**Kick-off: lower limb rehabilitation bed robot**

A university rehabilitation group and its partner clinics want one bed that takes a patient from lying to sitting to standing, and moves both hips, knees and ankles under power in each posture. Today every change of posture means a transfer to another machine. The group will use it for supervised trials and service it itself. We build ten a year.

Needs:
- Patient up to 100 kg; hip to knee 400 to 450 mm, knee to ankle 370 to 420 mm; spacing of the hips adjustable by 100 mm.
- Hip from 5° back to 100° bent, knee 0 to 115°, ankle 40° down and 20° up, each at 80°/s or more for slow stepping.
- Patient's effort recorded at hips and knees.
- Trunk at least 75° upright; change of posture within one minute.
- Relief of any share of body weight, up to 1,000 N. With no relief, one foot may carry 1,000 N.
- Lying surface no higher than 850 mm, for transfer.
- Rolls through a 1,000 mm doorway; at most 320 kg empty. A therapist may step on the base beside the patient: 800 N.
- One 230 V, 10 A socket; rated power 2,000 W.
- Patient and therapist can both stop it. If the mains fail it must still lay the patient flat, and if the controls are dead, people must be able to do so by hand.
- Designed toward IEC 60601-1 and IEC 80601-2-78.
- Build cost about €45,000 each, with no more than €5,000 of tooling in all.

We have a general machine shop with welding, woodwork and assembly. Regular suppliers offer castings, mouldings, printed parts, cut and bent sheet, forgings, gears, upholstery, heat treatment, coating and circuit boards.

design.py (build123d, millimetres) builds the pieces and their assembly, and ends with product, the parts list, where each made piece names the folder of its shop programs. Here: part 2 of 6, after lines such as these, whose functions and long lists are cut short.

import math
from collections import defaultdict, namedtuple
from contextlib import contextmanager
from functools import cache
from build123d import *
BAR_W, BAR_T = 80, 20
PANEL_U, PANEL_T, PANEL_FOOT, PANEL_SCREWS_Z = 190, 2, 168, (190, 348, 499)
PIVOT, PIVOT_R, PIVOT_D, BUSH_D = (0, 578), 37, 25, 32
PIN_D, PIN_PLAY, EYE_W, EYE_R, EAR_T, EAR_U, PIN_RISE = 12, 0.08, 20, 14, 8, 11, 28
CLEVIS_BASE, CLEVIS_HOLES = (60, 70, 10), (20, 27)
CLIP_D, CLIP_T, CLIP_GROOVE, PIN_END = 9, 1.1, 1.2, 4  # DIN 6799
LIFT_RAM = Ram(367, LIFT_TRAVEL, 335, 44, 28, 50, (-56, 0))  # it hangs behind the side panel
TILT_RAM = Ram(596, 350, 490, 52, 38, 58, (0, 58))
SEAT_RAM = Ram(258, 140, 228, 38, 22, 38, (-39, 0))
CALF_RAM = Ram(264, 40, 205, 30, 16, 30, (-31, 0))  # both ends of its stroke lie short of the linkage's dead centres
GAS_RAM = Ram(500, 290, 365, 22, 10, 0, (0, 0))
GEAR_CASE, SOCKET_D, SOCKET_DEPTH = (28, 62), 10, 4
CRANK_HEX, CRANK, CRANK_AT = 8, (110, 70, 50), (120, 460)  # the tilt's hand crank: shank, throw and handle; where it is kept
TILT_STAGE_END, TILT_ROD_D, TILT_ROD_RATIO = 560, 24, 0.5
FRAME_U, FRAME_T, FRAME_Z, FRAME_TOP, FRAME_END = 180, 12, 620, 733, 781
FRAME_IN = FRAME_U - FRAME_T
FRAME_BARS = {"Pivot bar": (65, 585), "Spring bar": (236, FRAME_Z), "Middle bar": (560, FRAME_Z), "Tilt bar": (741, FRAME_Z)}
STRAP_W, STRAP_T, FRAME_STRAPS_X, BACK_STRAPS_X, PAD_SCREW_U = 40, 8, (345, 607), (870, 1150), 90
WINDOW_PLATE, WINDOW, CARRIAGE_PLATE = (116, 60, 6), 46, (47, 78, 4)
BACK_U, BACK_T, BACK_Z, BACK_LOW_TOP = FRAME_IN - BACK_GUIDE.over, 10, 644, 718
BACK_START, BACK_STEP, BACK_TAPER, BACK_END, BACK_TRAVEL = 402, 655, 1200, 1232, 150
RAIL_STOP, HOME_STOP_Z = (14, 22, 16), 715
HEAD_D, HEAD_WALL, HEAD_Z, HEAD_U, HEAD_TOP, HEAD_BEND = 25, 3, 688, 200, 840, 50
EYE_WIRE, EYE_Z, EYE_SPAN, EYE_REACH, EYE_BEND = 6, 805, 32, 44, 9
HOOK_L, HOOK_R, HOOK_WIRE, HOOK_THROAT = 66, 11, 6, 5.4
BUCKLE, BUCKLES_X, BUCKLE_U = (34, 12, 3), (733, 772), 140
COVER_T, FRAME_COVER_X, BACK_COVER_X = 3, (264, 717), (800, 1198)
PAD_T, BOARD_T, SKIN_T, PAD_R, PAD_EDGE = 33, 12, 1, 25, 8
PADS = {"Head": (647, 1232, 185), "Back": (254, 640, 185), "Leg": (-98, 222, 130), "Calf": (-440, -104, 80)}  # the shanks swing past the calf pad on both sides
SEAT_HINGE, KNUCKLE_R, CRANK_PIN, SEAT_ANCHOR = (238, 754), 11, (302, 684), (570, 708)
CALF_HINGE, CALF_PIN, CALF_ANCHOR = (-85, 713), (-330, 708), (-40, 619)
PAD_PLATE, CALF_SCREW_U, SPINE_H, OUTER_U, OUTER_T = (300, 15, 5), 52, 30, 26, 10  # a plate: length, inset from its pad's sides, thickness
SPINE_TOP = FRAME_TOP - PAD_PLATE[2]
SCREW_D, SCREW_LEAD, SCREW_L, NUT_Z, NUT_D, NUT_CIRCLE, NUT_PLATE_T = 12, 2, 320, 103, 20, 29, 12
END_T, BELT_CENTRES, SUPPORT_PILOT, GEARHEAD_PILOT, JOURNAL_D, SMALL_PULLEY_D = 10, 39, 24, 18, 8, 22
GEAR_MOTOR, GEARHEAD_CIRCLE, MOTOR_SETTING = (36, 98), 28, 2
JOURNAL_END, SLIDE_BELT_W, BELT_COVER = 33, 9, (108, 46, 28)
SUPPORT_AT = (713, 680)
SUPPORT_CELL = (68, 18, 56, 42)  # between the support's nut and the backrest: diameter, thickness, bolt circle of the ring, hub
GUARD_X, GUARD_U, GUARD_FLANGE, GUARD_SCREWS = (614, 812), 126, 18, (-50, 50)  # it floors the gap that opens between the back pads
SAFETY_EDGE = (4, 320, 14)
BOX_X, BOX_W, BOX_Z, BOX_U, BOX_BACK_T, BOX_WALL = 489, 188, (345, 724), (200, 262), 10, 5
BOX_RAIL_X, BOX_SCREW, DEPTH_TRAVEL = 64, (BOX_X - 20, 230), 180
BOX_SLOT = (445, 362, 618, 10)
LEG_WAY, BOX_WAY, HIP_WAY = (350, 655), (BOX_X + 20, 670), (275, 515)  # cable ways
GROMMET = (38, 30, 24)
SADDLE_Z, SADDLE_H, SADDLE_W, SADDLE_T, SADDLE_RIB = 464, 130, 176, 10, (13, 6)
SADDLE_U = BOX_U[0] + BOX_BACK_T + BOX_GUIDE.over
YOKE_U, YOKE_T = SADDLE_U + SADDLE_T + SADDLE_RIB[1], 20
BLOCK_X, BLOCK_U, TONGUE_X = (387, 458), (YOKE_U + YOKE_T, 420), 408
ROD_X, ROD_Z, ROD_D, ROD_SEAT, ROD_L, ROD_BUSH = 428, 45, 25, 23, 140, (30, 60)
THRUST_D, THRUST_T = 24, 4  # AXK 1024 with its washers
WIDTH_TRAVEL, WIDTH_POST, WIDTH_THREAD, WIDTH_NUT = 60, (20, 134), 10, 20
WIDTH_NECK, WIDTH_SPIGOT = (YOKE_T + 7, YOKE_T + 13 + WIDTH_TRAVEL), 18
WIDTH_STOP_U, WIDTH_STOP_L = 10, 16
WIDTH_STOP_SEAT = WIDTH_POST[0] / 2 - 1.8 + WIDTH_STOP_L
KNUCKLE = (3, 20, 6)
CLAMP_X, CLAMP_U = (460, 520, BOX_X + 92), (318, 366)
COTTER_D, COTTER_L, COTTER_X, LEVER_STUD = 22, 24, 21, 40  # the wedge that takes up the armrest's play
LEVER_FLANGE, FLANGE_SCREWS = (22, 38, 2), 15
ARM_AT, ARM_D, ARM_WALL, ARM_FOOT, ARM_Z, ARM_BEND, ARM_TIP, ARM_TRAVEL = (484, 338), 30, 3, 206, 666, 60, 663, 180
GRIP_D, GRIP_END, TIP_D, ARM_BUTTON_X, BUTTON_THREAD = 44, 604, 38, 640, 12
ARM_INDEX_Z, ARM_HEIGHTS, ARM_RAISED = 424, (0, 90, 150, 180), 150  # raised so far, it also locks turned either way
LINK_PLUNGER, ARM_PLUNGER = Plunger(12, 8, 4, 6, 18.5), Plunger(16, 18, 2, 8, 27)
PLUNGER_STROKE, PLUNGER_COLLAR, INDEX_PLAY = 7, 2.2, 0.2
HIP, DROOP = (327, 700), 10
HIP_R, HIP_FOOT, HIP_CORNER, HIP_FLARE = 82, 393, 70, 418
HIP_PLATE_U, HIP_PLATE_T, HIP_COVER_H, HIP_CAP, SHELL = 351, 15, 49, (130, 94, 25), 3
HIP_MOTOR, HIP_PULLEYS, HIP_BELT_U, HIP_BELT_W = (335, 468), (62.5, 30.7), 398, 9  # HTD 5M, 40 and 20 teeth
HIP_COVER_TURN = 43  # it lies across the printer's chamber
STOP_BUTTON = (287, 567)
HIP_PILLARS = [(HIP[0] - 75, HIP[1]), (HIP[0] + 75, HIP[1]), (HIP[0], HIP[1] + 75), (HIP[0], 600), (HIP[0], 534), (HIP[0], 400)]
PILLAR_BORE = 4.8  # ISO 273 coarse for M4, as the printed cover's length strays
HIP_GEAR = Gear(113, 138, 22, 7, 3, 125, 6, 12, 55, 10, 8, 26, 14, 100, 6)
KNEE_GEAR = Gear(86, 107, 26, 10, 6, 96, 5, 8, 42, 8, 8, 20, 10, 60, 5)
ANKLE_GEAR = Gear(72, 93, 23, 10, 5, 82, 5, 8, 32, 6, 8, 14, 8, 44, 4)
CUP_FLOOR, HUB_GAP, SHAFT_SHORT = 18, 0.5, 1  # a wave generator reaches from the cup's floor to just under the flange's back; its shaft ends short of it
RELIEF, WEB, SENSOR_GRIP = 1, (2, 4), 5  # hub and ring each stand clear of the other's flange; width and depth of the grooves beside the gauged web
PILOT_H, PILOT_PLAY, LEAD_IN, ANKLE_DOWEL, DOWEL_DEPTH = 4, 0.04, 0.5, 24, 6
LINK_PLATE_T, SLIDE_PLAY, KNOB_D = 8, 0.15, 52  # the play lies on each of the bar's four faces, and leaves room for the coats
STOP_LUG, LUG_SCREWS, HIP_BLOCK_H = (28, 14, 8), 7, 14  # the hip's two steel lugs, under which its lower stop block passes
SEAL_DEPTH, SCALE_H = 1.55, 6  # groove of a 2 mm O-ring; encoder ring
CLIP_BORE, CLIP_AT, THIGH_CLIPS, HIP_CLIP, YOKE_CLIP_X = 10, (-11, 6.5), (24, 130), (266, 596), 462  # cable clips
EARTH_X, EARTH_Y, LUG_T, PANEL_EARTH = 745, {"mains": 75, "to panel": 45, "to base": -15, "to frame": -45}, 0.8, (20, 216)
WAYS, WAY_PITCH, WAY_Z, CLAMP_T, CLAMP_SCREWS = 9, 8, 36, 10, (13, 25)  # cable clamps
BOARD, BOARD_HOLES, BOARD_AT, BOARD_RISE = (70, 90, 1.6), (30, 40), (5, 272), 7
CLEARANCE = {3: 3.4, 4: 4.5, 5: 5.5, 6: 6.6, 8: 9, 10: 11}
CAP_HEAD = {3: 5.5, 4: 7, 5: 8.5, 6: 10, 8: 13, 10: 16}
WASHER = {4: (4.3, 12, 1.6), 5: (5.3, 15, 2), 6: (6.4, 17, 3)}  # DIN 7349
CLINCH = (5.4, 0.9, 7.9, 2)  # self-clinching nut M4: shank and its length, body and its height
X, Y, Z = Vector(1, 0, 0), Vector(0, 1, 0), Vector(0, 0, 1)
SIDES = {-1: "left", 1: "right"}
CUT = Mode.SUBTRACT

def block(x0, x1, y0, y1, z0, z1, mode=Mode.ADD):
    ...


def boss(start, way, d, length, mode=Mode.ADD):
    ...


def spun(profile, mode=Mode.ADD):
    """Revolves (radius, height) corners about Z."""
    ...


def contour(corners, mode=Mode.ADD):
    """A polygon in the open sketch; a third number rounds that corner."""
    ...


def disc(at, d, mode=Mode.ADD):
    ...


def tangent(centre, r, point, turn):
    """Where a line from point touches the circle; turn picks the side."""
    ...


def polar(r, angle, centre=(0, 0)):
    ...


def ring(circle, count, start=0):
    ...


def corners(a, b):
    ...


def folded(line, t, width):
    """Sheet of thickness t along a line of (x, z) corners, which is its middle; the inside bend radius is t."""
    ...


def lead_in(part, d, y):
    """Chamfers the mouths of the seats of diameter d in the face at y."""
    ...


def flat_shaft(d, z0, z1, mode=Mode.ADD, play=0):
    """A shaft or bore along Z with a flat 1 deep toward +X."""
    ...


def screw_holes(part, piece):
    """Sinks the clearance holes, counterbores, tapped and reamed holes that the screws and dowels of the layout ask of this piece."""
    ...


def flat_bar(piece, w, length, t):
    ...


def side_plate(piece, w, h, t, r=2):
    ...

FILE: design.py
def make_cable_clamp():
    half = (WAYS - 1) * WAY_PITCH / 2 + 5
    with BuildPart() as part:
        with BuildSketch(Plane.YZ):
            contour([(-half, 0), (half, 0), (half, WAY_Z + WAY_PITCH + 7, 3), (-half, WAY_Z + WAY_PITCH + 7, 3)])
            with Locations((0, WAY_Z + WAY_PITCH / 2)), GridLocations(WAY_PITCH, WAY_PITCH, WAYS, 2):
                Circle(3.55, mode=CUT)  # each way has a rubber insert of its cable's size
        extrude(amount=CLAMP_T / 2, both=True)
        block(0, 2 * CLAMP_T, -half, half, 0, 5)
        return screw_holes(part, "Cable clamp")


def make_cable_clip():
    with BuildPart() as part:
        with BuildSketch(Plane.XZ):
            contour([(CLIP_AT[0], 0), (5, 0), (5, 2), (CLIP_AT[0], 2)])
            disc(CLIP_AT, 2 * CLIP_AT[1] - 0.2)
            disc(CLIP_AT, CLIP_BORE, CUT)  # it has a rubber lining of its cables' size
        extrude(amount=5, both=True)
        return screw_holes(part, "Cable clip")


def make_interface_board():
    with BuildPart() as part:
        with BuildSketch():
            RectangleRounded(*BOARD[:2], 2)
            for at in corners(*BOARD_HOLES):
                disc(at, 3.2, CUT)
        extrude(amount=BOARD[2])
    return part.part


def make_earth_lug():
    with BuildPart() as part:
        with BuildSketch():
            Circle(5)
            contour([(0, -2.5), (18, -2.5), (18, 2.5), (0, 2.5)])
            Circle(2.65, mode=CUT)
        extrude(amount=LUG_T)
        boss((9, 0, 2.5), X, 5, 9)
    return part.part


def make_lock_washer():
    with BuildPart() as part:
        spun([(2.65, 0), (5, 0), (5, LUG_T), (2.65, LUG_T)])
    return part.part


def make_clinch_nut():
    shank, depth, d, h = CLINCH
    with BuildPart() as part:
        spun([(2, -depth), (shank / 2, -depth), (shank / 2, 0), (d / 2, 0), (d / 2, h), (2, h)])
    return part.part


def make_board_spacer():
    with BuildPart() as part:
        spun([(1.6, 0), (3, 0), (3, BOARD_RISE), (1.6, BOARD_RISE)])
    return part.part


# ======================================================================== Pins and actuators

def make_clevis():
    w, d, t = CLEVIS_BASE
    with BuildPart() as part:
        block(-w / 2, w / 2, -d / 2, d / 2, 0, t)
        with BuildSketch(Plane.XZ):
            contour([(-EYE_R, t), (EYE_R, t), (EYE_R, PIN_RISE + EYE_R), (-EYE_R, PIN_RISE + EYE_R)])
            disc((0, PIN_RISE), PIN_D, CUT)
        extrude(amount=EAR_U + EAR_T, both=True)
        block(-w / 2, w / 2, -EAR_U, EAR_U, t, 2 * PIN_RISE, CUT)
        return screw_holes(part, "Clevis")


def clevis_pin(grip):
    r, groove = (PIN_D - PIN_PLAY) / 2, grip + 0.4
    with BuildPart() as part:
        spun([(0, -3), (8, -3), (8.5, -2.5), (8.5, 0), (r, 0), (r, groove), (CLIP_D / 2, groove), (CLIP_D / 2, groove + CLIP_GROOVE), (r, groove + CLIP_GROOVE),
              (r, groove + PIN_END - 0.8), (r - 0.8, groove + PIN_END), (0, groove + PIN_END)])
    return part.part


def make_short_pin():
    return clevis_pin(2 * (EAR_U + EAR_T))


def make_long_pin():
    return clevis_pin(2 * (OUTER_U + OUTER_T))


def make_clip():
    with BuildPart() as part:
        with BuildSketch():
            Circle(9.25)
            Circle(CLIP_D / 2, mode=CUT)
            contour([(0, -3.8), (5, -3.8), (10, -5), (10, 5), (5, 3.8), (0, 3.8)], CUT)
        extrude(amount=CLIP_T)
    return part.part


def pin_spacer(length):
    with BuildPart() as part:
        spun([(PIN_D / 2 + 0.1, 0), (10, 0), (10, length), (PIN_D / 2 + 0.1, length)])
    return part.part


def make_eye_spacer():
    return pin_spacer(OUTER_U - EYE_W / 2 - 0.4)


def make_hinge_spacer():
    return pin_spacer(OUTER_U - EAR_U - EAR_T - 0.4)


def ram_eye(way, neck):
    with BuildSketch(Plane.XZ) as eye:
        Circle(EYE_R - 2)
        with Locations((0, way * neck / 2)):
            Rectangle(14, neck)
        Circle(PIN_D / 2, mode=CUT)
    extrude(eye.sketch, EYE_W / 2, both=True)


def ram_bore(end, stroke, rod, piston):
    """The room in which a piston runs from stop to stop, and the rod's guide."""
    spun([(0, end - 25 - stroke), (piston / 2 + 0.05, end - 25 - stroke), (piston / 2 + 0.05, end - 10), (rod / 2 + 0.05, end - 10), (rod / 2 + 0.05, end), (0, end)], CUT)


def ram_case(ram):
    with BuildPart() as part:
        ram_eye(1, 46)
        spun([(0, 40), (ram.tube / 2, 40), (ram.tube / 2, ram.end - 2), (ram.tube / 2 - 2, ram.end), (0, ram.end)])
        if ram.motor:
            with BuildSketch(Plane.XY.offset(GEAR_CASE[0])):
                SlotCenterPoint(tuple(v / 2 for v in ram.beside), ram.beside, max(ram.tube, ram.motor) + 2)
            extrude(amount=GEAR_CASE[1] - GEAR_CASE[0])  # worm gear case
            boss((*ram.beside, GEAR_CASE[1]), Z, ram.motor, 2 * ram.motor)
            boss((*ram.beside, GEAR_CASE[0]), Z, SOCKET_D, SOCKET_DEPTH, CUT)  # keyed socket
        ram_bore(ram.end, ram.stroke, ram.rod, ram.rod + 5)
    return part.part


def ram_rod(closed, end, stroke, rod):
    foot = end - 25 - stroke - closed
    with BuildPart() as part:
        ram_eye(-1, 22)
        spun([(0, foot), (rod / 2 + 2.5, foot), (rod / 2 + 2.5, foot + 15), (rod / 2, foot + 15), (rod / 2, -20), (0, -20)])
    return part.part


def make_lift_actuator():
    return ram_case(LIFT_RAM)


def make_lift_rod():
    return ram_rod(LIFT_RAM.closed, LIFT_RAM.end, LIFT_RAM.stroke, LIFT_RAM.rod)


def make_tilt_actuator():
    face = Vector(-TILT_RAM.motor / 2 - 7, TILT_RAM.beside[1] / 2, sum(GEAR_CASE) / 2)
    with BuildPart() as part:
        add(ram_case(TILT_RAM))
        boss(face, X, 22, 8)
        with BuildSketch(Plane(face, z_dir=X)):  # the worm's end takes the hand crank
            RegularPolygon(CRANK_HEX / 2 + 0.05, 6, major_radius=False)
        extrude(amount=12, mode=CUT)
    return part.part


def make_hand_crank():
    shank, throw, handle = CRANK
    with BuildPart() as part:
        with BuildSketch(Plane.YZ):
            RegularPolygon(CRANK_HEX / 2, 6, major_radius=False)
        extrude(amount=shank)
        block(shank - 6, shank, -7, 7, -8, throw + 8)
        boss((shank, 0, throw), X, 16, handle)
        block(shank / 2 - 20, shank / 2 + 20, -6, 10, -10, 10)  # magnetic holder
    return part.part


def make_tilt_stage():
    foot, r = TILT_RAM.end - 25 - TILT_RAM.stroke, TILT_RAM.rod / 2
    with BuildPart() as part:
        spun([(0, foot), (r + 2.5, foot), (r + 2.5, foot + 15), (r, foot + 15), (r, TILT_STAGE_END), (0, TILT_STAGE_END)])
        ram_bore(TILT_STAGE_END, TILT_RAM.stroke * TILT_ROD_RATIO, TILT_ROD_D, TILT_ROD_D + 5)
    return part.part


def make_tilt_rod():
    return ram_rod(TILT_RAM.closed, TILT_STAGE_END, TILT_RAM.stroke * TILT_ROD_RATIO, TILT_ROD_D)


def make_seat_actuator():
    return ram_case(SEAT_RAM)


def make_seat_rod():
    return ram_rod(SEAT_RAM.closed, SEAT_RAM.end, SEAT_RAM.stroke, SEAT_RAM.rod)


def make_calf_actuator():
    return ram_case(CALF_RAM)


def make_calf_rod():
    return ram_rod(CALF_RAM.closed, CALF_RAM.end, CALF_RAM.stroke, CALF_RAM.rod)


def make_gas_spring():
    return ram_case(GAS_RAM)


def make_gas_rod():
    return ram_rod(GAS_RAM.closed, GAS_RAM.end, GAS_RAM.stroke, GAS_RAM.rod)


# ======================================================================== Tilting frame and backrest

def strap_notches(places):
    for x in places:
        with Locations((x, FRAME_TOP)):
            Rectangle(STRAP_W + 0.4, 2 * STRAP_T, mode=CUT)


def make_frame_side():
    shoulder, heel = (PADS["Back"][0] + 2, FRAME_TOP), (280, FRAME_Z)
    with BuildPart() as part:
        with BuildSketch(Plane.XZ):
            contour([tangent(PIVOT, PIVOT_R, heel, -1), heel, (FRAME_END, FRAME_Z, 3), (FRAME_END, FRAME_TOP, 3), (*shoulder, 20), tangent(PIVOT, PIVOT_R, shoulder, 1)])
            disc(PIVOT, 2 * PIVOT_R)
            disc(PIVOT, BUSH_D, CUT)
            disc(LEG_WAY, GROMMET[1], CUT)
            disc(BOX_WAY, 14, CUT)
            strap_notches(FRAME_STRAPS_X)
        extrude(amount=FRAME_T / 2, both=True)
        return screw_holes(part, "Frame side")


def make_grommet():
    (rim, neck, bore), t = (d / 2 for d in GROMMET), FRAME_T / 2
    with BuildPart() as part:
        spun([(bore, -t - 2, 1), (rim, -t - 2, 1), (rim, -t), (neck, -t), (neck, t), (rim, t), (rim, t + 2, 1), (bore, t + 2, 1)])
    return part.part


def make_pivot_bar():
    return flat_bar("Pivot bar", BAR_W, 2 * FRAME_IN, BAR_T)


def make_spring_bar():
    return flat_bar("Spring bar", BAR_W, 2 * FRAME_IN, BAR_T)


def make_middle_bar():
    return flat_bar("Middle bar", BAR_W, 2 * FRAME_IN, BAR_T)


def make_tilt_bar():
    return flat_bar("Tilt bar", BAR_W, 2 * FRAME_IN, BAR_T)


def make_frame_strap():
    return flat_bar("Frame strap", STRAP_W, 2 * FRAME_U, STRAP_T)


def make_backrest_strap():
    return flat_bar("Backrest strap", STRAP_W, 2 * BACK_U, STRAP_T)


def make_frame_cover():
    with BuildPart() as part:
        with BuildSketch():
            RectangleRounded(FRAME_COVER_X[1] - FRAME_COVER_X[0], 2 * FRAME_IN - 2, 3)
        extrude(amount=COVER_T)
        return screw_holes(part, "Frame cover")


def make_backrest_cover():
    with BuildPart() as part:
        with BuildSketch():
            RectangleRounded(BACK_COVER_X[1] - BACK_COVER_X[0], 2 * BACK_U, 3)
        extrude(amount=COVER_T)
        return screw_holes(part, "Backrest cover")


def make_window_plate():
    with BuildPart() as part:
        with BuildSketch(Plane.XZ):
            RectangleRounded(*WINDOW_PLATE[:2], 3)
            RectangleRounded(WINDOW + 2, WINDOW, 5, mode=CUT)
        extrude(amount=WINDOW_PLATE[2] / 2, both=True)
        return screw_holes(part, "Window plate")


def make_carriage_plate():
    return side_plate("Carriage plate", *CARRIAGE_PLATE)


def make_seat_beam():
    (x, z), foot = SEAT_HINGE, FRAME_Z + BAR_T
    with BuildPart() as part:
        with BuildSketch(Plane.XZ):
            contour([(198, foot), (598, foot), (598, 704, 10), (584, 724, 10), (548, 724, 10), (500, 680, 20), (330, 680, 20), (x + KNUCKLE_R, 722, 20),
                     (x + KNUCKLE_R, z), (x - KNUCKLE_R, z), (x - KNUCKLE_R, 700, 20), (198, 670, 10)])
            disc(SEAT_HINGE, 2 * KNUCKLE_R)
            for at in (SEAT_HINGE, SEAT_ANCHOR):
                disc(at, PIN_D, CUT)
        extrude(amount=OUTER_T / 2, both=True)
        return screw_holes(part, "Seat beam")


def make_anchor_ear():
    (x, z), end = CALF_ANCHOR, FRAME_BARS["Pivot bar"][0] + BAR_W / 2
    with BuildPart() as part:
        with BuildSketch(Plane.XZ):
            contour([(x, z - EYE_R), (end, z - EYE_R), (end, z + EYE_R, 8), (x, z + EYE_R)])
            disc(CALF_ANCHOR, 2 * EYE_R)
            disc(CALF_ANCHOR, PIN_D, CUT)
        extrude(amount=EAR_T / 2, both=True)
        return screw_holes(part, "Anchor ear")


def make_tilt_pointer():
    top = FRAME_BARS["Pivot bar"][1]
    with BuildPart() as part:
        with BuildSketch(Plane.XZ):
            contour([(100, top), (-24, top, 10), (-78, 486, 4), (-64, 478, 4), (-10, 563, 10), (100, 563, 4)])
        extrude(amount=EAR_T / 2, both=True)
        return screw_holes(part, "Tilt pointer")


def make_backrest_side():
    with BuildPart() as part:
        with BuildSketch(Plane.XZ):
            contour([(BACK_START, BACK_Z, 3), (BACK_TAPER, BACK_Z), (BACK_END - 0.5, HEAD_Z - 28), (BACK_END - 0.5, HEAD_Z + 28), (BACK_TAPER, FRAME_TOP),
                     (BACK_STEP, FRAME_TOP, 3), (BACK_STEP, BACK_LOW_TOP, 3), (BACK_START, BACK_LOW_TOP, 3)])
            disc((BACK_END, HEAD_Z), HEAD_D, CUT)
            strap_notches(BACK_STRAPS_X)
        extrude(amount=BACK_T / 2, both=True)
        return screw_holes(part, "Backrest side")


def make_rail_clamp():
    with BuildPart() as part:
        with BuildSketch(Plane.XZ):
            contour([(0.5, -28), (12, -28), (12, -14), (20, -9), (20, 9), (12, 14), (12, 28), (0.5, 28)])
            Circle(HEAD_D / 2, mode=CUT)
        extrude(amount=BACK_T / 2, both=True)
        return screw_holes(part, "Rail clamp")


def make_rail_stop():
    return side_plate("Rail stop", *RAIL_STOP)


def make_nut_bar():
    with BuildPart() as part:
        with BuildSketch(Plane.YZ):
            contour([(BACK_T - BACK_U, -34), (BACK_U - BACK_T, -34), (BACK_U - BACK_T, 45), (BACK_T - BACK_U, 45)])
            Circle(NUT_D / 2 + 1, mode=CUT)
        extrude(amount=NUT_PLATE_T)
        return screw_holes(part, "Nut bar")


def make_support_cell():
    """The lead nut is screwed to its hub, the nut bar to its ring."""
    (d, t, _, hub), bore = SUPPORT_CELL, NUT_D / 2 + 0.05
    inner, outer = hub / 2, hub / 2 + WEB[0]
    with BuildPart() as part:
        spun([(bore, 0), (inner, 0), (inner, WEB[1]), (outer, WEB[1]), (outer, RELIEF), (d / 2, RELIEF), (d / 2, t), (outer, t), (outer, t - WEB[1]), (inner, t - WEB[1]), (inner, t - RELIEF), (bore, t - RELIEF)])
        return screw_holes(part, "Support cell")


GUARD_Z = FRAME_TOP - STRAP_T - COVER_T
GUARD_LINE = [(s * (GUARD_U - COVER_T / 2), z) for s in SIDES for z in (COVER_T / 2, COVER_T - GUARD_FLANGE)[::s]]


def make_screw_guard():
    with BuildPart() as part:
        folded(GUARD_LINE, COVER_T, GUARD_X[1] - GUARD_X[0])
        return screw_holes(part, "Screw guard")


def make_safety_edge():
    t, length, h = SAFETY_EDGE
    with BuildPart() as part:
        with BuildSketch(Plane.XZ):
            contour([(0, 0), (t, 0, 2), (t, h, 2), (0, h)])
        extrude(amount=length / 2, both=True)
    return part.part


def tube_along(points, radius, d, wall=0):
    with BuildLine() as path:
        FilletPolyline(*points, radius=radius)
    with BuildSketch(Plane(points[0], z_dir=Vector(points[1]) - Vector(points[0]))) as section:
        Circle(d / 2)
        if wall:
            Circle(d / 2 - wall, mode=CUT)
    sweep(section.sketch, path=path.wire())


HEAD_LINE = [(0, -HEAD_U, HEAD_TOP - HEAD_Z), (0, -HEAD_U, 0), (0, HEAD_U, 0), (0, HEAD_U, HEAD_TOP - HEAD_Z)]


def make_head_rail():
    with BuildPart() as part:
        tube_along(HEAD_LINE, HEAD_BEND, HEAD_D, HEAD_WALL)
        return screw_holes(part, "Head rail")


def make_harness_eye():
    back = -(HEAD_D + EYE_WIRE) / 2
    with BuildPart() as part:
        with BuildLine(Plane.XZ) as path:
            FilletPolyline((back, -EYE_SPAN / 2), (-EYE_REACH, -EYE_SPAN / 2), (-EYE_REACH, EYE_SPAN / 2), (back, EYE_SPAN / 2), radius=EYE_BEND, close=True)
        with BuildSketch(path.wire() ^ 0):
            Circle(EYE_WIRE / 2)
        sweep(path=path.wire())
    return part.part


def tube_plug(d, wall):
    with BuildPart() as part:
        spun([(0, -10), (d / 2 - wall - 0.05, -10), (d / 2 - wall - 0.05, 0), (d / 2, 0), (d / 2, 2, 1.5), (0, 2)])
    return part.part


def make_post_plug():
    return tube_plug(HEAD_D, HEAD_WALL)


def make_armrest_plug():
    return tube_plug(ARM_D, ARM_WALL - 0.35)  # its ribs are 0.6 larger than the tube's bore


# ======================================================================== Pads, seat and calf rest

def pad_outline(pad, inset):
    x0, x1, u = PADS[pad]
    RectangleRounded(x1 - x0 - 2 * inset, 2 * (u - inset), PAD_R - inset)


def pad_screws(pad):
    middle = (PADS[pad][0] + PADS[pad][1]) / 2
    places = {"Head": [x - middle for x in BACK_STRAPS_X], "Back": [x - middle for x in FRAME_STRAPS_X]}.get(pad, (-110, 110))
    return [(x, s * (CALF_SCREW_U if pad == "Calf" else PAD_SCREW_U)) for x in places for s in SIDES]


def pad_board(pad):
    with BuildPart() as part:
        with BuildSketch():
            pad_outline(pad, SKIN_T)
            for at in pad_screws(pad):
                disc(at, 7.5, CUT)
        extrude(amount=BOARD_T)
    return part.part


def pad_foam(pad):
    with BuildPart() as part:
        with BuildSketch():
            pad_outline(pad, SKIN_T)
        extrude(amount=PAD_T - BOARD_T - SKIN_T)
        fillet(part.faces().sort_by(Axis.Z)[-1].edges(), PAD_EDGE)
    return part.part


def pad_skin(pad):
    with BuildPart() as inside:
        with BuildSketch():
            pad_outline(pad, SKIN_T)
        extrude(amount=PAD_T - SKIN_T)
        fillet(inside.faces().sort_by(Axis.Z)[-1].edges(), PAD_EDGE)
    with BuildPart() as part:
        with BuildSketch():
            pad_outline(pad, 0)
        extrude(amount=PAD_T)
        fillet(part.faces().sort_by(Axis.Z)[-1].edges(), PAD_EDGE + SKIN_T)
        add(inside.part, mode=CUT)
    return part.part


def make_head_board():
    return pad_board("Head")


def make_head_foam():
    return pad_foam("Head")


def make_head_skin():
    return pad_skin("Head")


def make_back_board():
    return pad_board("Back")


def make_back_foam():
    return pad_foam("Back")


def make_back_skin():
    return pad_skin("Back")


def make_leg_board():
    return pad_board("Leg")


def make_leg_foam():
    return pad_foam("Leg")


def make_leg_skin():
    return pad_skin("Leg")


def make_calf_board():
    return pad_board("Calf")


def make_calf_foam():
    return pad_foam("Calf")


def make_calf_skin():
    return pad_skin("Calf")


def make_tee_nut():
    with BuildPart() as part:
        spun([(3, -10), (3.75, -10), (3.75, 0), (9.5, 0), (9.5, 1.2), (3, 1.2)])
    return part.part


def pad_plate(piece, pad):
    with BuildPart() as part:
        with BuildSketch():
            RectangleRounded(PAD_PLATE[0], 2 * (PADS[pad][2] - PAD_PLATE[1]), 15)
        extrude(amount=PAD_PLATE[2])
        return screw_holes(part, piece)


def make_seat_plate():
    return pad_plate("Seat plate", "Leg")


def make_calf_plate():
    return pad_plate("Calf plate", "Calf")


def spine_windows(places):
    for x in places:
        with Locations((x, CALF_HINGE[1] - 2)):
            SlotOverall(34, 10, mode=CUT)


def make_seat_bar():
    (x, z), low = SEAT_HINGE, SPINE_TOP - SPINE_H
    with BuildPart() as part:
        with BuildSketch(Plane.XZ):
            contour([(CALF_HINGE[0], low), (205, low, 30), (CRANK_PIN[0] - 30, CRANK_PIN[1] - EYE_R, 30), (CRANK_PIN[0], CRANK_PIN[1] - EYE_R), (CRANK_PIN[0], CRANK_PIN[1] + EYE_R),
                     (x + KNUCKLE_R, SPINE_TOP - 4, 8), (x + KNUCKLE_R, z), (x - KNUCKLE_R, z), (x - KNUCKLE_R, SPINE_TOP, 4), (CALF_HINGE[0], SPINE_TOP)])
            for at, r in ((SEAT_HINGE, KNUCKLE_R), (CRANK_PIN, EYE_R), (CALF_HINGE, SPINE_H / 2)):
                disc(at, 2 * r)
                disc(at, PIN_D, CUT)
            spine_windows((-8, 32, 92, 132))
        extrude(amount=EAR_T / 2, both=True)
        return screw_holes(part, "Seat bar")


def make_calf_bar():
    (x, z), low = CALF_HINGE, SPINE_TOP - SPINE_H
    with BuildPart() as part:
        with BuildSketch(Plane.XZ):
            contour([(x, z - EYE_R), (x, z + EYE_R), (x - 20, z + EYE_R), (x - 28, SPINE_TOP), (CALF_PIN[0] - 36, SPINE_TOP), (CALF_PIN[0] - 14, low - 5, 10), (CALF_PIN[0] + 14, low - 5, 10), (CALF_PIN[0] + 30, low, 10), (x - 20, z - EYE_R)])
            disc(CALF_HINGE, 2 * EYE_R)
            for at in (CALF_HINGE, CALF_PIN):
                disc(at, PIN_D, CUT)
            spine_windows((-175, -262))
        extrude(amount=OUTER_T / 2, both=True)
        return screw_holes(part, "Calf bar")


# ======================================================================== Harness

def webbing_loop(plane, w, h, band, t):
    with BuildSketch(plane) as section:
        RectangleRounded(w, h, min(w, h) / 2 - 1)
        RectangleRounded(w - 2 * t, h - 2 * t, min(w, h) / 2 - 1 - t, mode=CUT)
    extrude(section.sketch, band)


def make_harness():
    with BuildPart() as part:
        webbing_loop(Plane.YZ.offset(480).shift_origin((480, 0, 42)), 330, 84, 235, 14)  # padded vest
        block(560, 690, -30, 30, 82, 98)  # buckles
        block(650, 690, -45, 45, 82, 108)
        for s in SIDES:
            with BuildSketch(Plane.XZ.offset(-s * 115)):  # shoulder strap, front and back
                contour([(700, 0), (1128, 0), (1128, 22), (1075, 46, 30), (1030, 30, 40), (880, 36, 200), (790, 52, 100), (740, 80, 30), (700, 82), (700, 72), (735, 70, 20), (785, 40, 60), (850, 12), (700, 12)])
            extrude(amount=25, both=True)
            block(1090, 1122, s * 110, s * (HEAD_U + 3), 8, 20)
            block(1090, 1122, s * (HEAD_U - 3), s * (HEAD_U + 3), 8, 46)  # hanging loop
            block(1103.2, 1116, s * (HEAD_U - 3), s * (HEAD_U + 3), 28, 40, CUT)
            block(320, 490, s * 50, s * 90, 0, 5)  # leg strap
            with BuildSketch(Plane.XZ.offset(-s * 70)):  # padded leg loop
                contour([(138, 0, 8), (340, 0), (340, 36, 10), (250, 62, 80), (190, 84, 40), (138, 72, 15)])
            extrude(amount=52, both=True)
            block(152, 325, s * 30, s * 110, 12, 90, CUT)
    return part.part


def make_pelvic_band():
    with BuildPart() as part:
        with BuildSketch(Plane.YZ.offset(345)):
            contour([(-178, 0), (-178, 135, 60), (178, 135, 60), (178, 0), (166, 0), (166, 123, 48), (-166, 123, 48), (-166, 0)])
            contour([(-178, 0), (-90, 0), (-90, 5), (-178, 5)])
            contour([(178, 0), (90, 0), (90, 5), (178, 5)])
        extrude(amount=135)
        with BuildSketch(Plane.XZ):
            contour([(340, 2), (408, 140), (340, 140)])
            contour([(432, -1), (490, -1), (490, 112)])
        extrude(amount=200, both=True, mode=CUT)
    return part.part


def make_vest_band():
    with BuildPart() as part:
        with BuildSketch(Plane.YZ):
            with Locations((0, 42)):
                RectangleRounded(336, 90, 44)
                RectangleRounded(330, 84, 41, mode=CUT)
            contour([(-100, -10), (200, -10), (200, 100), (-100, 100)], CUT)
            contour([(-200, -10), (0, -10), (0, 36), (-200, 36)], CUT)
        extrude(amount=20, both=True)
    return part.part


def make_harness_buckle():
    w, h, wire = BUCKLE
    with BuildPart() as part:
        with BuildSketch(Plane.XZ):
            RectangleRounded(w, h, 3)
            with GridLocations(w / 2 - wire / 2, 0, 2, 1):
                Rectangle(w / 2 - 1.5 * wire, h - 2 * wire, mode=CUT)
        extrude(amount=wire / 2, both=True)
    return part.part


def make_snap_hook():
    with BuildPart() as part:
        with BuildLine() as path:
            CenterArc((0, 0), HOOK_R, -90, 180)
            Line((0, HOOK_R), (-HOOK_L, HOOK_R))
            CenterArc((-HOOK_L, 0), HOOK_R, 90, 180)
            Line((-HOOK_L, -HOOK_R), (-HOOK_THROAT, -HOOK_R))  # sprung gate
        with BuildSketch(path.wire() ^ 0):
            Circle(HOOK_WIRE / 2)
        sweep(path=path.wire())
    return part.part


def make_seat_strap():
    with BuildPart() as part:
        folded([(110, 1), (-90, 1), (-90, 7), (-30, 34), (-4, 22), (22, 46), (60, 16), (110, 22)], 2, 120)
    return part.part


# ======================================================================== Lead screw drive

def make_screw_bearing():
    with BuildPart() as part:
        with BuildSketch():
            RectangleRounded(35, 35, 4)
        extrude(amount=12)
        boss((0, 0, -END_T), Z, SUPPORT_PILOT - 0.04, END_T)
        spun([(0, -END_T), (5.03, -END_T), (5.03, -6), (9.03, -6), (9.03, 8), (5.03, 8), (5.03, 12), (0, 12)], CUT)
        return screw_holes(part, "Screw bearing")


def make_lead_screw():
    with BuildPart() as part:
        spun([(0, -12), (5, -12), (5, -5.97), (9, -5.97), (9, 7.97), (5, 7.97), (5, 14), (SCREW_D / 2, 14), (SCREW_D / 2, SCREW_L), (0, SCREW_L)])
        flat_shaft(JOURNAL_D, -JOURNAL_END, -12)
    return part.part


def make_lead_nut():
    with BuildPart() as part:
        spun([(SCREW_D / 2 + 0.03, -8), (18.5, -8), (18.5, 0), (NUT_D / 2, 0), (NUT_D / 2, 27), (SCREW_D / 2 + 0.03, 27)])
        return screw_holes(part, "Lead nut")


def make_gear_motor():
    r, length = GEAR_MOTOR[0] / 2, GEAR_MOTOR[1]
    with BuildPart() as part:
        spun([(4.03, -3), (GEARHEAD_PILOT / 2 - 0.02, -3), (GEARHEAD_PILOT / 2 - 0.02, 0), (r, 0), (r, length), (0, length), (0, 20), (8.03, 20), (8.03, 10), (4.03, 10)])
        block(r - SOCKET_D, r, -SOCKET_D / 2, SOCKET_D / 2, length - SOCKET_D, length, CUT)  # keyed socket for an angled plug
        return screw_holes(part, "Gear motor")


def make_gear_motor_shaft():
    with BuildPart() as part:
        spun([(0, -12), (4, -12), (4, 10.03), (8, 10.03), (8, 19.97), (0, 19.97)])
        flat_shaft(JOURNAL_D, -JOURNAL_END, -12)
    return part.part


def pulley(piece, d, width, hub, bore, outer):
    """Of a belt's two pulleys one has its flange outside, the other at the hub: the belt goes on between them, and cannot run off."""
    flange = 0 if outer else width + 1
    with BuildPart() as part:
        spun([(0, 0), (d / 2, 0), (d / 2, width + 2), (hub[0] / 2, width + 2), (hub[0] / 2, width + 2 + hub[1]), (0, width + 2 + hub[1])])
        boss((0, 0, flange), Z, d + 4, 1)
        flat_shaft(bore, 0, width + 2 + hub[1], CUT, 0.01)
        return screw_holes(part, piece)


def make_slide_pulley():
    return pulley("Slide pulley", SMALL_PULLEY_D, SLIDE_BELT_W + 0.4, (18, 7.6), JOURNAL_D, False)


def make_screw_pulley():
    return pulley("Screw pulley", SMALL_PULLEY_D, SLIDE_BELT_W + 0.4, (18, 7.6), JOURNAL_D, True)


def belt(d1, d2, centres, t, width):
    with BuildPart() as part:
        with BuildSketch():
            for grow, mode in ((t, Mode.ADD), (0, CUT)):
                r1, r2 = d1 / 2 + grow, d2 / 2 + grow
                angle = math.degrees(math.acos((r1 - r2) / centres))
                disc((0, 0), 2 * r1, mode)
                disc((centres, 0), 2 * r2, mode)
                contour([polar(r1, angle), polar(r1, -angle), polar(r2, -angle, (centres, 0)), polar(r2, angle, (centres, 0))], mode)
        extrude(amount=width)
    return part.part


def make_slide_belt():
    return belt(SMALL_PULLEY_D, SMALL_PULLEY_D, BELT_CENTRES, 1.5, SLIDE_BELT_W)


def drive_bores():
    """The motor sits in slots, to tension the belt."""
    disc((0, 0), SUPPORT_PILOT, CUT)
    with Locations((BELT_CENTRES, 0)):
        SlotCenterToCenter(MOTOR_SETTING, GEARHEAD_PILOT + 0.4, mode=CUT)
        with Locations(*ring(GEARHEAD_CIRCLE, 4, 45)):
            SlotCenterToCenter(MOTOR_SETTING, CLEARANCE[3], mode=CUT)


def make_support_plate():
    with BuildPart() as part:
        with BuildSketch():
            foot, top = FRAME_Z + BAR_T - SUPPORT_AT[1], GUARD_Z - SUPPORT_AT[1]
            contour([(-60, foot), (76, foot), (76, top, 4), (-60, top, 4)])
            drive_bores()
        extrude(amount=END_T / 2, both=True)
        return screw_holes(part, "Support plate")


# ======================================================================== Side box, yoke and armrest

def box_end_outline():
    x, u = BOX_X - BOX_SCREW[0], BOX_SCREW[1]
    contour([(x - BOX_W / 2, BOX_U[0] - u), (x + BOX_W / 2, BOX_U[0] - u), (x + BOX_W / 2, BOX_U[1] - u, 2), (x - BOX_W / 2, BOX_U[1] - u, 2)])


def make_box_foot():
    with BuildPart() as part:
        with BuildSketch():
            box_end_outline()
            drive_bores()
        extrude(amount=END_T / 2, both=True)
        return screw_holes(part, "Box foot")


def make_box_lid():
    with BuildPart() as part:
        with BuildSketch():
            box_end_outline()
        extrude(amount=END_T / 2, both=True)
        return screw_holes(part, "Box lid")


BOX_INSIDE = BOX_Z[1] - BOX_Z[0] - 2 * END_T
BOX_MIDDLE = (BOX_Z[0] + BOX_Z[1]) / 2


def make_box_back():
    with BuildPart() as part:
        with BuildSketch(Plane.XZ):
            Rectangle(BOX_W - 2 * BOX_WALL, BOX_INSIDE)
            for s in SIDES:
                disc((BOX_WAY[0] - BOX_X, s * (BOX_WAY[1] - BOX_MIDDLE)), 14, CUT)
        extrude(amount=BOX_BACK_T / 2, both=True)
        return screw_holes(part, "Box back")


def make_box_wall():
    with BuildPart() as part:
        block(-BOX_WALL / 2, BOX_WALL / 2, 0, BOX_U[1] - BOX_U[0], -BOX_INSIDE / 2, BOX_INSIDE / 2)
        return screw_holes(part, "Box wall")


BOX_SPACER_AT = (474, 673)


def make_box_spacer():
    with BuildPart() as part:
        with BuildSketch(Plane.XZ):
            RectangleRounded(110, 90, 5)
            disc((BOX_WAY[0] - BOX_SPACER_AT[0], BOX_WAY[1] - BOX_SPACER_AT[1]), 14, CUT)
        extrude(amount=(BOX_U[0] - FRAME_U) / 2, both=True)
        return screw_holes(part, "Box spacer")

def make_box_cover():
    x, z0, z1, w = BOX_SLOT
    with BuildPart() as part:
        with BuildSketch(Plane.XZ):
            Rectangle(SADDLE_W - 2 * SADDLE_RIB[0] - 2, BOX_INSIDE)
            for s in SIDES:
                with Locations((0, s * (BOX_INSIDE + END_T) / 2)):
                    Rectangle(BOX_W, END_T)
            with Locations((x - BOX_X, (z0 + z1) / 2 - BOX_MIDDLE)):
                SlotOverall(z1 - z0, w, rotation=90, mode=CUT)
        extrude(amount=PANEL_T / 2, both=True)
        return screw_holes(part, "Box cover")


def make_belt_cover():
    with BuildPart() as part:
        with BuildSketch():
            RectangleRounded(*BELT_COVER[:2], 4)
        extrude(amount=BELT_COVER[2])
        with BuildSketch():
            RectangleRounded(80, 40, 6)
        extrude(amount=BELT_COVER[2] - 2.5, mode=CUT)
        return screw_holes(part, "Belt cover")


def make_nut_block():
    with BuildPart() as part:
        with BuildSketch():
            contour([(-19, -19, 3), (19, -19, 3), (19, SADDLE_U - BOX_SCREW[1]), (-19, SADDLE_U - BOX_SCREW[1])])
            Circle(NUT_D / 2 + 0.1, mode=CUT)
        extrude(amount=NUT_PLATE_T / 2, both=True)
        return screw_holes(part, "Nut block")


def make_saddle():
    with BuildPart() as part:
        block(-SADDLE_W / 2, SADDLE_W / 2, 0, SADDLE_T + SADDLE_RIB[1], -SADDLE_H / 2, SADDLE_H / 2)
        block(SADDLE_RIB[0] - SADDLE_W / 2, SADDLE_W / 2 - SADDLE_RIB[0], SADDLE_T, SADDLE_T + SADDLE_RIB[1], -SADDLE_H / 2, SADDLE_H / 2, CUT)
        return screw_holes(part, "Saddle")


YOKE_SEATS = (-ROD_Z, ROD_SEAT), (0, WIDTH_SPIGOT), (ROD_Z, ROD_SEAT)


def make_yoke():
    with BuildPart() as part:
        block(BOX_X - CLAMP_X[2], CLAMP_X[2] - BOX_X, 0, YOKE_T, -SADDLE_H / 2, SADDLE_H / 2)
        for z, d in YOKE_SEATS:
            boss((ROD_X - BOX_X, 0, z), Y, d, YOKE_T, CUT)
            lead_in(part, d, YOKE_T)
        return screw_holes(part, "Yoke")


def make_width_rod():
    r, seat = ROD_D / 2 - 0.02, ROD_SEAT / 2 + 0.03
    with BuildPart() as part:
        spun([(0, 0), (seat - 0.5, 0), (seat, 1.5), (seat, YOKE_T), (r, YOKE_T), (r, ROD_L - 1), (r - 1, ROD_L), (0, ROD_L)])
    return part.part


def make_width_post():
    r, length, (neck, end), room = WIDTH_POST[0] / 2, WIDTH_POST[1], WIDTH_NECK, (WIDTH_THREAD + 1) / 2
    seat = WIDTH_SPIGOT / 2 + 0.025
    with BuildPart() as part:
        spun([(room, 0), (seat - 0.5, 0), (seat, 1.5), (seat, YOKE_T), (r, YOKE_T), (r, neck), (r - 2, neck), (r - 2, end), (r, end), (r, length - 0.5), (r - 0.5, length),
              (WIDTH_THREAD / 2, length), (WIDTH_THREAD / 2, length - WIDTH_NUT + 0.3), (room, length - WIDTH_NUT)])
    return part.part


WIDTH_WALL = 12  # between the screw's collar and its thrust bearing
WIDTH_SCREW_L, WIDTH_SHANK = 82, WIDTH_WALL + THRUST_T + 18


def make_width_screw():
    r = WIDTH_THREAD / 2
    with BuildPart() as part:
        spun([(0, -6 - WIDTH_SCREW_L), (r - 1, -6 - WIDTH_SCREW_L), (r, -5 - WIDTH_SCREW_L), (r, -9), (r - 1.2, -9), (r - 1.2, -6), (9, -6), (9, 0), (r - 0.04, 0), (r - 0.04, WIDTH_SHANK - 0.5), (r - 0.5, WIDTH_SHANK), (0, WIDTH_SHANK)])
        return screw_holes(part, "Width screw")


def thrust_ring():
    with BuildPart() as part:
        spun([(WIDTH_THREAD / 2, 0), (THRUST_D / 2, 0), (THRUST_D / 2, THRUST_T / 2), (WIDTH_THREAD / 2, THRUST_T / 2)])
    return part.part


def make_thrust_washer():
    return thrust_ring()


def make_thrust_cage():
    return thrust_ring()


def make_width_bush():
    r, length = ROD_BUSH[0] / 2 + 0.03, ROD_BUSH[1]
    with BuildPart() as part:
        spun([(ROD_D / 2 + 0.5, 0), (r, 0), (r, length - 1), (r - 0.5, length), (ROD_D / 2 + 0.04, length), (ROD_D / 2 + 0.04, 0.5)])
    return part.part


def make_hip_block():
    length = BLOCK_U[1] - BLOCK_U[0]
    with BuildPart() as part:
        block(BLOCK_X[0] - ROD_X, BLOCK_X[1] - ROD_X, 0, length, -SADDLE_H / 2, SADDLE_H / 2)
        block(BLOCK_X[0] - ROD_X, TONGUE_X - ROD_X, 0, HIP_PLATE_U + HIP_PLATE_T - BLOCK_U[0], -SADDLE_H / 2, SADDLE_H / 2, CUT)
        for s in SIDES:
            boss((0, 0, s * ROD_Z), Y, ROD_BUSH[0], ROD_BUSH[1], CUT)
            boss((0, 0, s * ROD_Z), Y, ROD_D + 1, ROD_L - YOKE_T + 2, CUT)
            with BuildSketch(Plane.XZ.offset(-length)), Locations((BLOCK_X[0] - ROD_X, s * SADDLE_H / 2)):
                RectangleRounded(2 * (TONGUE_X - BLOCK_X[0]), 2 * KNUCKLE[1], KNUCKLE[2])
            extrude(amount=KNUCKLE[0], mode=CUT)
        boss((0, 0, 0), Y, WIDTH_POST[0] + 1, length - WIDTH_WALL, CUT)
        boss((0, 0, 0), Y, WIDTH_THREAD, length, CUT)
        boss((WIDTH_STOP_SEAT, WIDTH_STOP_U, 0), X, CAP_HEAD[6] + 1, BLOCK_X[1] - ROD_X, CUT)
        return screw_holes(part, "Hip block")


def lobed_knob(d, h):
    with BuildSketch(Plane.XY.offset(5)) as grip:
        Circle(d / 2)
        with PolarLocations(d / 2 + 8, 7):
            Circle(10, mode=CUT)
    extrude(grip.sketch, h - 7)
    spun([(0, 0), (12, 0), (12, 6), (d / 2 - 3, 6), (d / 2 - 3, h - 2), (d / 2 - 6, h), (0, h)])


def make_width_knob():
    with BuildPart() as part:
        lobed_knob(58, 26)
        boss((0, 0, 0), Z, WIDTH_THREAD - 0.06, 19, CUT)
        return screw_holes(part, "Width knob")


def plunger_body(plunger):
    """Its seat lies at 0; the pin's collar runs in the chamber, where the spring lies too."""
    r, bore, end = plunger.thread / 2, plunger.pin / 2 + 0.03, -plunger.grip - plunger.nose
    with BuildPart() as part:
        with BuildSketch():
            RegularPolygon(r + 2.5, 6, major_radius=False)
        extrude(amount=PLUNGER_COLLAR - 0.2)
        spun([(0, end), (r - 1.5, end), (r - 1.5, -plunger.grip), (r, -plunger.grip), (r, 12), (0, 12)])
        spun([(0, end), (bore, end), (bore, 0), (bore + 1.5, 0), (bore + 1.5, PLUNGER_STROKE + 2), (bore, PLUNGER_STROKE + 2), (bore, 12), (0, 12)], CUT)
    return part.part


def plunger_pin(plunger):
    """Hollows the knob for the plunger's body, and adds the pin; 0 lies at the knob's foot."""
    r, seat, tip = plunger.pin / 2, -PLUNGER_COLLAR, -PLUNGER_COLLAR - plunger.reach
    boss((0, 0, 0), Z, plunger.thread + 0.4, 12.2 + seat, CUT)
    spun([(0, tip), (r - 0.5, tip), (r, tip + 0.5), (r, seat), (r + 1.5, seat), (r + 1.5, seat + 2), (r, seat + 2), (r, 12), (0, 12)])


def make_link_plunger():
    return plunger_body(LINK_PLUNGER)


def make_link_knob():
    with BuildPart() as part:
        lobed_knob(KNOB_D, 20)
        plunger_pin(LINK_PLUNGER)
    return part.part


def make_arm_plunger():
    return plunger_body(ARM_PLUNGER)


def make_arm_knob():
    with BuildPart() as part:
        spun([(0, 0), (10, 0), (10, 11), (12.5, 13), (12.5, 18, 2), (0, 18)])
        plunger_pin(ARM_PLUNGER)
    return part.part


def make_arm_clamp():
    (x0, x1, x2), u = (x - ARM_AT[0] for x in CLAMP_X), BLOCK_U[0]
    with BuildPart() as part:
        with BuildSketch():
            contour([(x0, 0), (x2, 0), (x2, CLAMP_U[0] - u), (x1, CLAMP_U[0] - u), (x1, CLAMP_U[1] - u), (x0, CLAMP_U[1] - u)])
            disc((0, ARM_AT[1] - u), ARM_D + 0.5, CUT)
        extrude(amount=SADDLE_H / 2, both=True)
        boss((COTTER_X, ARM_AT[1] - u, 0), Y, COTTER_D + 0.2, CLAMP_U[1] - ARM_AT[1], CUT)
        return screw_holes(part, "Arm clamp")


COTTER_TOP = CLAMP_U[1] - 1 - ARM_AT[1]  # from the armrest's axis


def make_cotter():
    r, bore = COTTER_D / 2, CLEARANCE[8] / 2
    with BuildPart() as part:
        spun([(bore, -COTTER_L), (r, -COTTER_L), (r, -0.5), (r - 0.5, 0), (bore, 0)])
        boss((-COTTER_X, -r, -COTTER_TOP), Y, ARM_D, COTTER_D, CUT)
    return part.part


def make_lever_flange():
    """Keeps the cotter in its bore."""
    with BuildPart() as part:
        with BuildSketch():
            RectangleRounded(*LEVER_FLANGE[:2], 4)
            Circle(8.3, mode=CUT)
        extrude(amount=LEVER_FLANGE[2])
        return screw_holes(part, "Lever flange")


def make_clamp_lever():
    with BuildPart() as part:
        spun([(0, -LEVER_STUD), (4, -LEVER_STUD), (4, 0), (8, 0), (8, 13), (10, 13), (10, 25, 2), (0, 25)])
        with BuildSketch(Plane.XY.offset(16)):
            contour([(0, -5), (66, -3.5, 3), (66, 3.5, 3), (0, 5)])
        extrude(amount=7)
    return part.part


ARM_LINE = [(0, 0, ARM_FOOT - ARM_Z), (0, 0, 0), (ARM_TIP - ARM_AT[0], 0, 0)]


def make_armrest():
    with BuildPart() as part:
        tube_along(ARM_LINE, ARM_BEND, ARM_D, ARM_WALL)
        for height in ARM_HEIGHTS:
            for way in (X, Y, -Y) if height >= ARM_RAISED else (X,):
                boss((0, 0, ARM_INDEX_Z - height - ARM_Z), way, ARM_PLUNGER.pin + INDEX_PLAY, ARM_D, CUT)
        return screw_holes(part, "Armrest")


def make_armrest_grip():
    with BuildPart() as part:
        tube_along([(0, 0, SADDLE_Z + SADDLE_H / 2 - ARM_Z), (0, 0, 0), (GRIP_END - ARM_AT[0], 0, 0)], ARM_BEND, GRIP_D, (GRIP_D - ARM_D) / 2 + 0.4)
    return part.part


def make_armrest_tip():
    with BuildPart() as part:
        spun([(ARM_D / 2 + 0.2, 0), (TIP_D / 2, 0), (TIP_D / 2, ARM_TIP - GRIP_END, 2), (ARM_D / 2 + 0.2, ARM_TIP - GRIP_END)])
        boss((0, 0, ARM_BUTTON_X - GRIP_END), X, BUTTON_THREAD + 0.4, TIP_D, CUT)
    return part.part


def make_lead_bush():
    r = ARM_D / 2 - ARM_WALL + 0.3  # its ribs are 0.6 larger than the tube's bore
    with BuildPart() as part:
        spun([(4, -2, 1.5), (ARM_D / 2, -2, 1), (ARM_D / 2, 0), (r, 0), (r, 6), (4, 6)])
    return part.part


BUTTON_GRIP = (TIP_D - ARM_D) / 2 + 6


def make_armrest_button():
    with BuildPart() as part:
        spun([(0, -20), (5, -20), (5, -BUTTON_GRIP), (BUTTON_THREAD / 2, -BUTTON_GRIP), (BUTTON_THREAD / 2, 0), (9, 0), (9, 2), (7, 2), (7, 3), (10, 3), (10, 8, 3), (0, 8)])
    return part.part


# ======================================================================== Hip

def hip_outline(inset, tongue):
    """About the hip axis, with x and z of the lying robot."""
    r, foot, flare = HIP_R - inset, HIP_FOOT - HIP[1] + inset, HIP_FLARE - HIP[0] - inset
    top, bottom, notch = SADDLE_Z + SADDLE_H / 2 - HIP[1], SADDLE_Z - SADDLE_H / 2 - HIP[1], BLOCK_X[0] - 1 - HIP[0] - inset
    step = [(notch, bottom), (TONGUE_X - HIP[0], bottom), (TONGUE_X - HIP[0], top + 1)] if tongue else [(notch, top + 1 + inset)]
    contour([(-r, 0), (-r, foot, HIP_CORNER - inset), (notch, foot), *step, (flare, top + 1 + inset), (r, 0)])
    Circle(r)


def make_hip_plate():
    with BuildPart() as part:
        with BuildSketch(Plane.XZ):
            hip_outline(0, True)
            Circle(HIP_GEAR.pilot / 2, mode=CUT)
            with Locations((HIP_MOTOR[0] - HIP[0], HIP_MOTOR[1] - HIP[1])):
                RectangleRounded(66, 66, 4, mode=CUT)
            disc((HIP_WAY[0] - HIP[0], HIP_WAY[1] - HIP[1]), 8, CUT)
        extrude(amount=HIP_PLATE_T / 2, both=True)
        for s in SIDES:
            lead_in(part, HIP_GEAR.pilot, s * HIP_PLATE_T / 2)
        return screw_holes(part, "Hip plate")


def make_stop_lug():
    """x points away from the hip's axis; the stop pin meets one end."""
    with BuildPart() as part:
        block(-STOP_LUG[1] / 2, STOP_LUG[1] / 2, -STOP_LUG[0] / 2, STOP_LUG[0] / 2, 0, STOP_LUG[2])
        return screw_holes(part, "Stop lug")


def hip_cover(piece, s):
    root, top, rise = HIP_CAP
    with BuildPart() as part:
        with BuildSketch():
            hip_outline(0, False)
        extrude(amount=HIP_COVER_H)
        chamfer(part.faces().sort_by(Axis.Z)[-1].edges(), 1.5)
        spun([(0, HIP_COVER_H - 1), (root / 2, HIP_COVER_H - 1), (root / 2, HIP_COVER_H + 8, 12), (top / 2 + 2, HIP_COVER_H + rise, 8), (0, HIP_COVER_H + rise)])
        with BuildSketch():
            hip_outline(SHELL, False)
        extrude(amount=HIP_COVER_H - SHELL, mode=CUT)
        spun([(0, 0), (root / 2 - SHELL, 0), (root / 2 - SHELL, HIP_COVER_H + 7, 9), (top / 2 + 1, HIP_COVER_H + rise - SHELL, 5), (0, HIP_COVER_H + rise - SHELL)], CUT)
        for x, z in HIP_PILLARS:
            boss((x - HIP[0], z - HIP[1], 0), Z, 10, HIP_COVER_H - 2)
            boss((x - HIP[0], z - HIP[1], 0), Z, PILLAR_BORE, HIP_COVER_H - 2, CUT)
        boss((STOP_BUTTON[0] - HIP[0], STOP_BUTTON[1] - HIP[1], 0), Z, 22.4, HIP_COVER_H, CUT)  # IEC 60947-5-1, 22 mm
        boss((0, 0, HIP_COVER_H), Z, 5, rise, CUT)
        add(part.part.rotate(Axis.Z, HIP_COVER_TURN), mode=Mode.REPLACE)
        if s > 0:
            mirror(about=Plane.YZ, mode=Mode.REPLACE)
        return screw_holes(part, piece)


def make_left_hip_cover():
    return hip_cover("Left hip cover", -1)


def make_right_hip_cover():
    return hip_cover("Right hip cover", 1)


def make_stop_switch():
    with BuildPart() as part:
        spun([(0, -36), (10, -36), (10, -12), (11, -12), (11, 0), (19, 0), (19, 3), (16, 6), (6, 6), (6, 0), (0, 0)])
    return part.part


def make_stop_mushroom():
    with BuildPart() as part:
        spun([(0, 0), (6, 0), (6, 11), (15, 11), (15, 20, 5), (0, 22)])
    return part.part


def make_stop_nut():
    with BuildPart() as part:
        with BuildSketch():
            RegularPolygon(15, 8)
            Circle(11, mode=CUT)
        extrude(amount=5)
    return part.part


def gear_case(piece, gear):
    r, top, seal = gear.pilot / 2 - 0.02, gear.neck + gear.t + gear.boss, gear.ring / 2 + 1
    with BuildPart() as part:
        rim = [(gear.flange / 2, gear.neck + gear.t), (seal + 3, gear.neck + gear.t), (seal + 3, top)]
        spun([(r - 8, 6.1), (r - 0.5, 6.1), (r, 6.6), (r, gear.neck), (gear.flange / 2, gear.neck), *rim, (seal + 1.35, top), (seal + 1.35, top - SEAL_DEPTH), (seal - 1.35, top - SEAL_DEPTH), (seal - 1.35, top),
              (gear.bore / 2 + 9, top), (gear.bore / 2 + 9, gear.neck + gear.t - 2), (r - 8, gear.neck + gear.t - 2), (r - 8, 16), (r - 4, 16), (r - 4, 10), (r - 8, 10)])
        return screw_holes(part, piece)


def gear_output(piece, gear):
    """The input's end screw is driven through its bore."""
    r, top, cup, pilot, bore = gear.pilot / 2 - 0.02, gear.neck + gear.t - 2.05, gear.pilot / 2 - 11, gear.centre / 2, WASHER[gear.end_screw][1] / 2 + 0.5
    with BuildPart() as part:
        spun([(bore, PILOT_H + 1), (pilot, PILOT_H + 1), (pilot, LEAD_IN), (pilot + LEAD_IN, 0), (r - 1, 0), (r - 1, 6), (r - 8.03, 6), (r - 8.03, 10.03), (r - 4.03, 10.03), (r - 4.03, 15.97), (r - 8.03, 15.97), (r - 8.03, top),
              (cup, top), (cup, CUP_FLOOR - 1), (bore, CUP_FLOOR - 1)])
        return screw_holes(part, piece)


def gear_input(gear):
    r, back, hub = gear.pilot / 2 - 11.03, gear.neck + gear.t, gear.bore / 2 + 5
    with BuildPart() as part:
        spun([(0, CUP_FLOOR), (r, CUP_FLOOR), (r, back - 3), (hub, back - 3), (hub, back - HUB_GAP), (0, back - HUB_GAP)])
        flat_shaft(gear.bore, CUP_FLOOR, back, CUT, 0.01)
    return part.part


def make_hip_gear_case():
    return gear_case("Hip gear case", HIP_GEAR)


def make_hip_gear_output():
    return gear_output("Hip gear output", HIP_GEAR)


def make_hip_wave_generator():
    return gear_input(HIP_GEAR)


def make_knee_gear_case():
    return gear_case("Knee gear case", KNEE_GEAR)


def make_knee_gear_output():
    return gear_output("Knee gear output", KNEE_GEAR)


def make_knee_wave_generator():
    return gear_input(KNEE_GEAR)


def make_ankle_gear_case():
    return gear_case("Ankle gear case", ANKLE_GEAR)


def make_ankle_gear_output():
    return gear_output("Ankle gear output", ANKLE_GEAR)
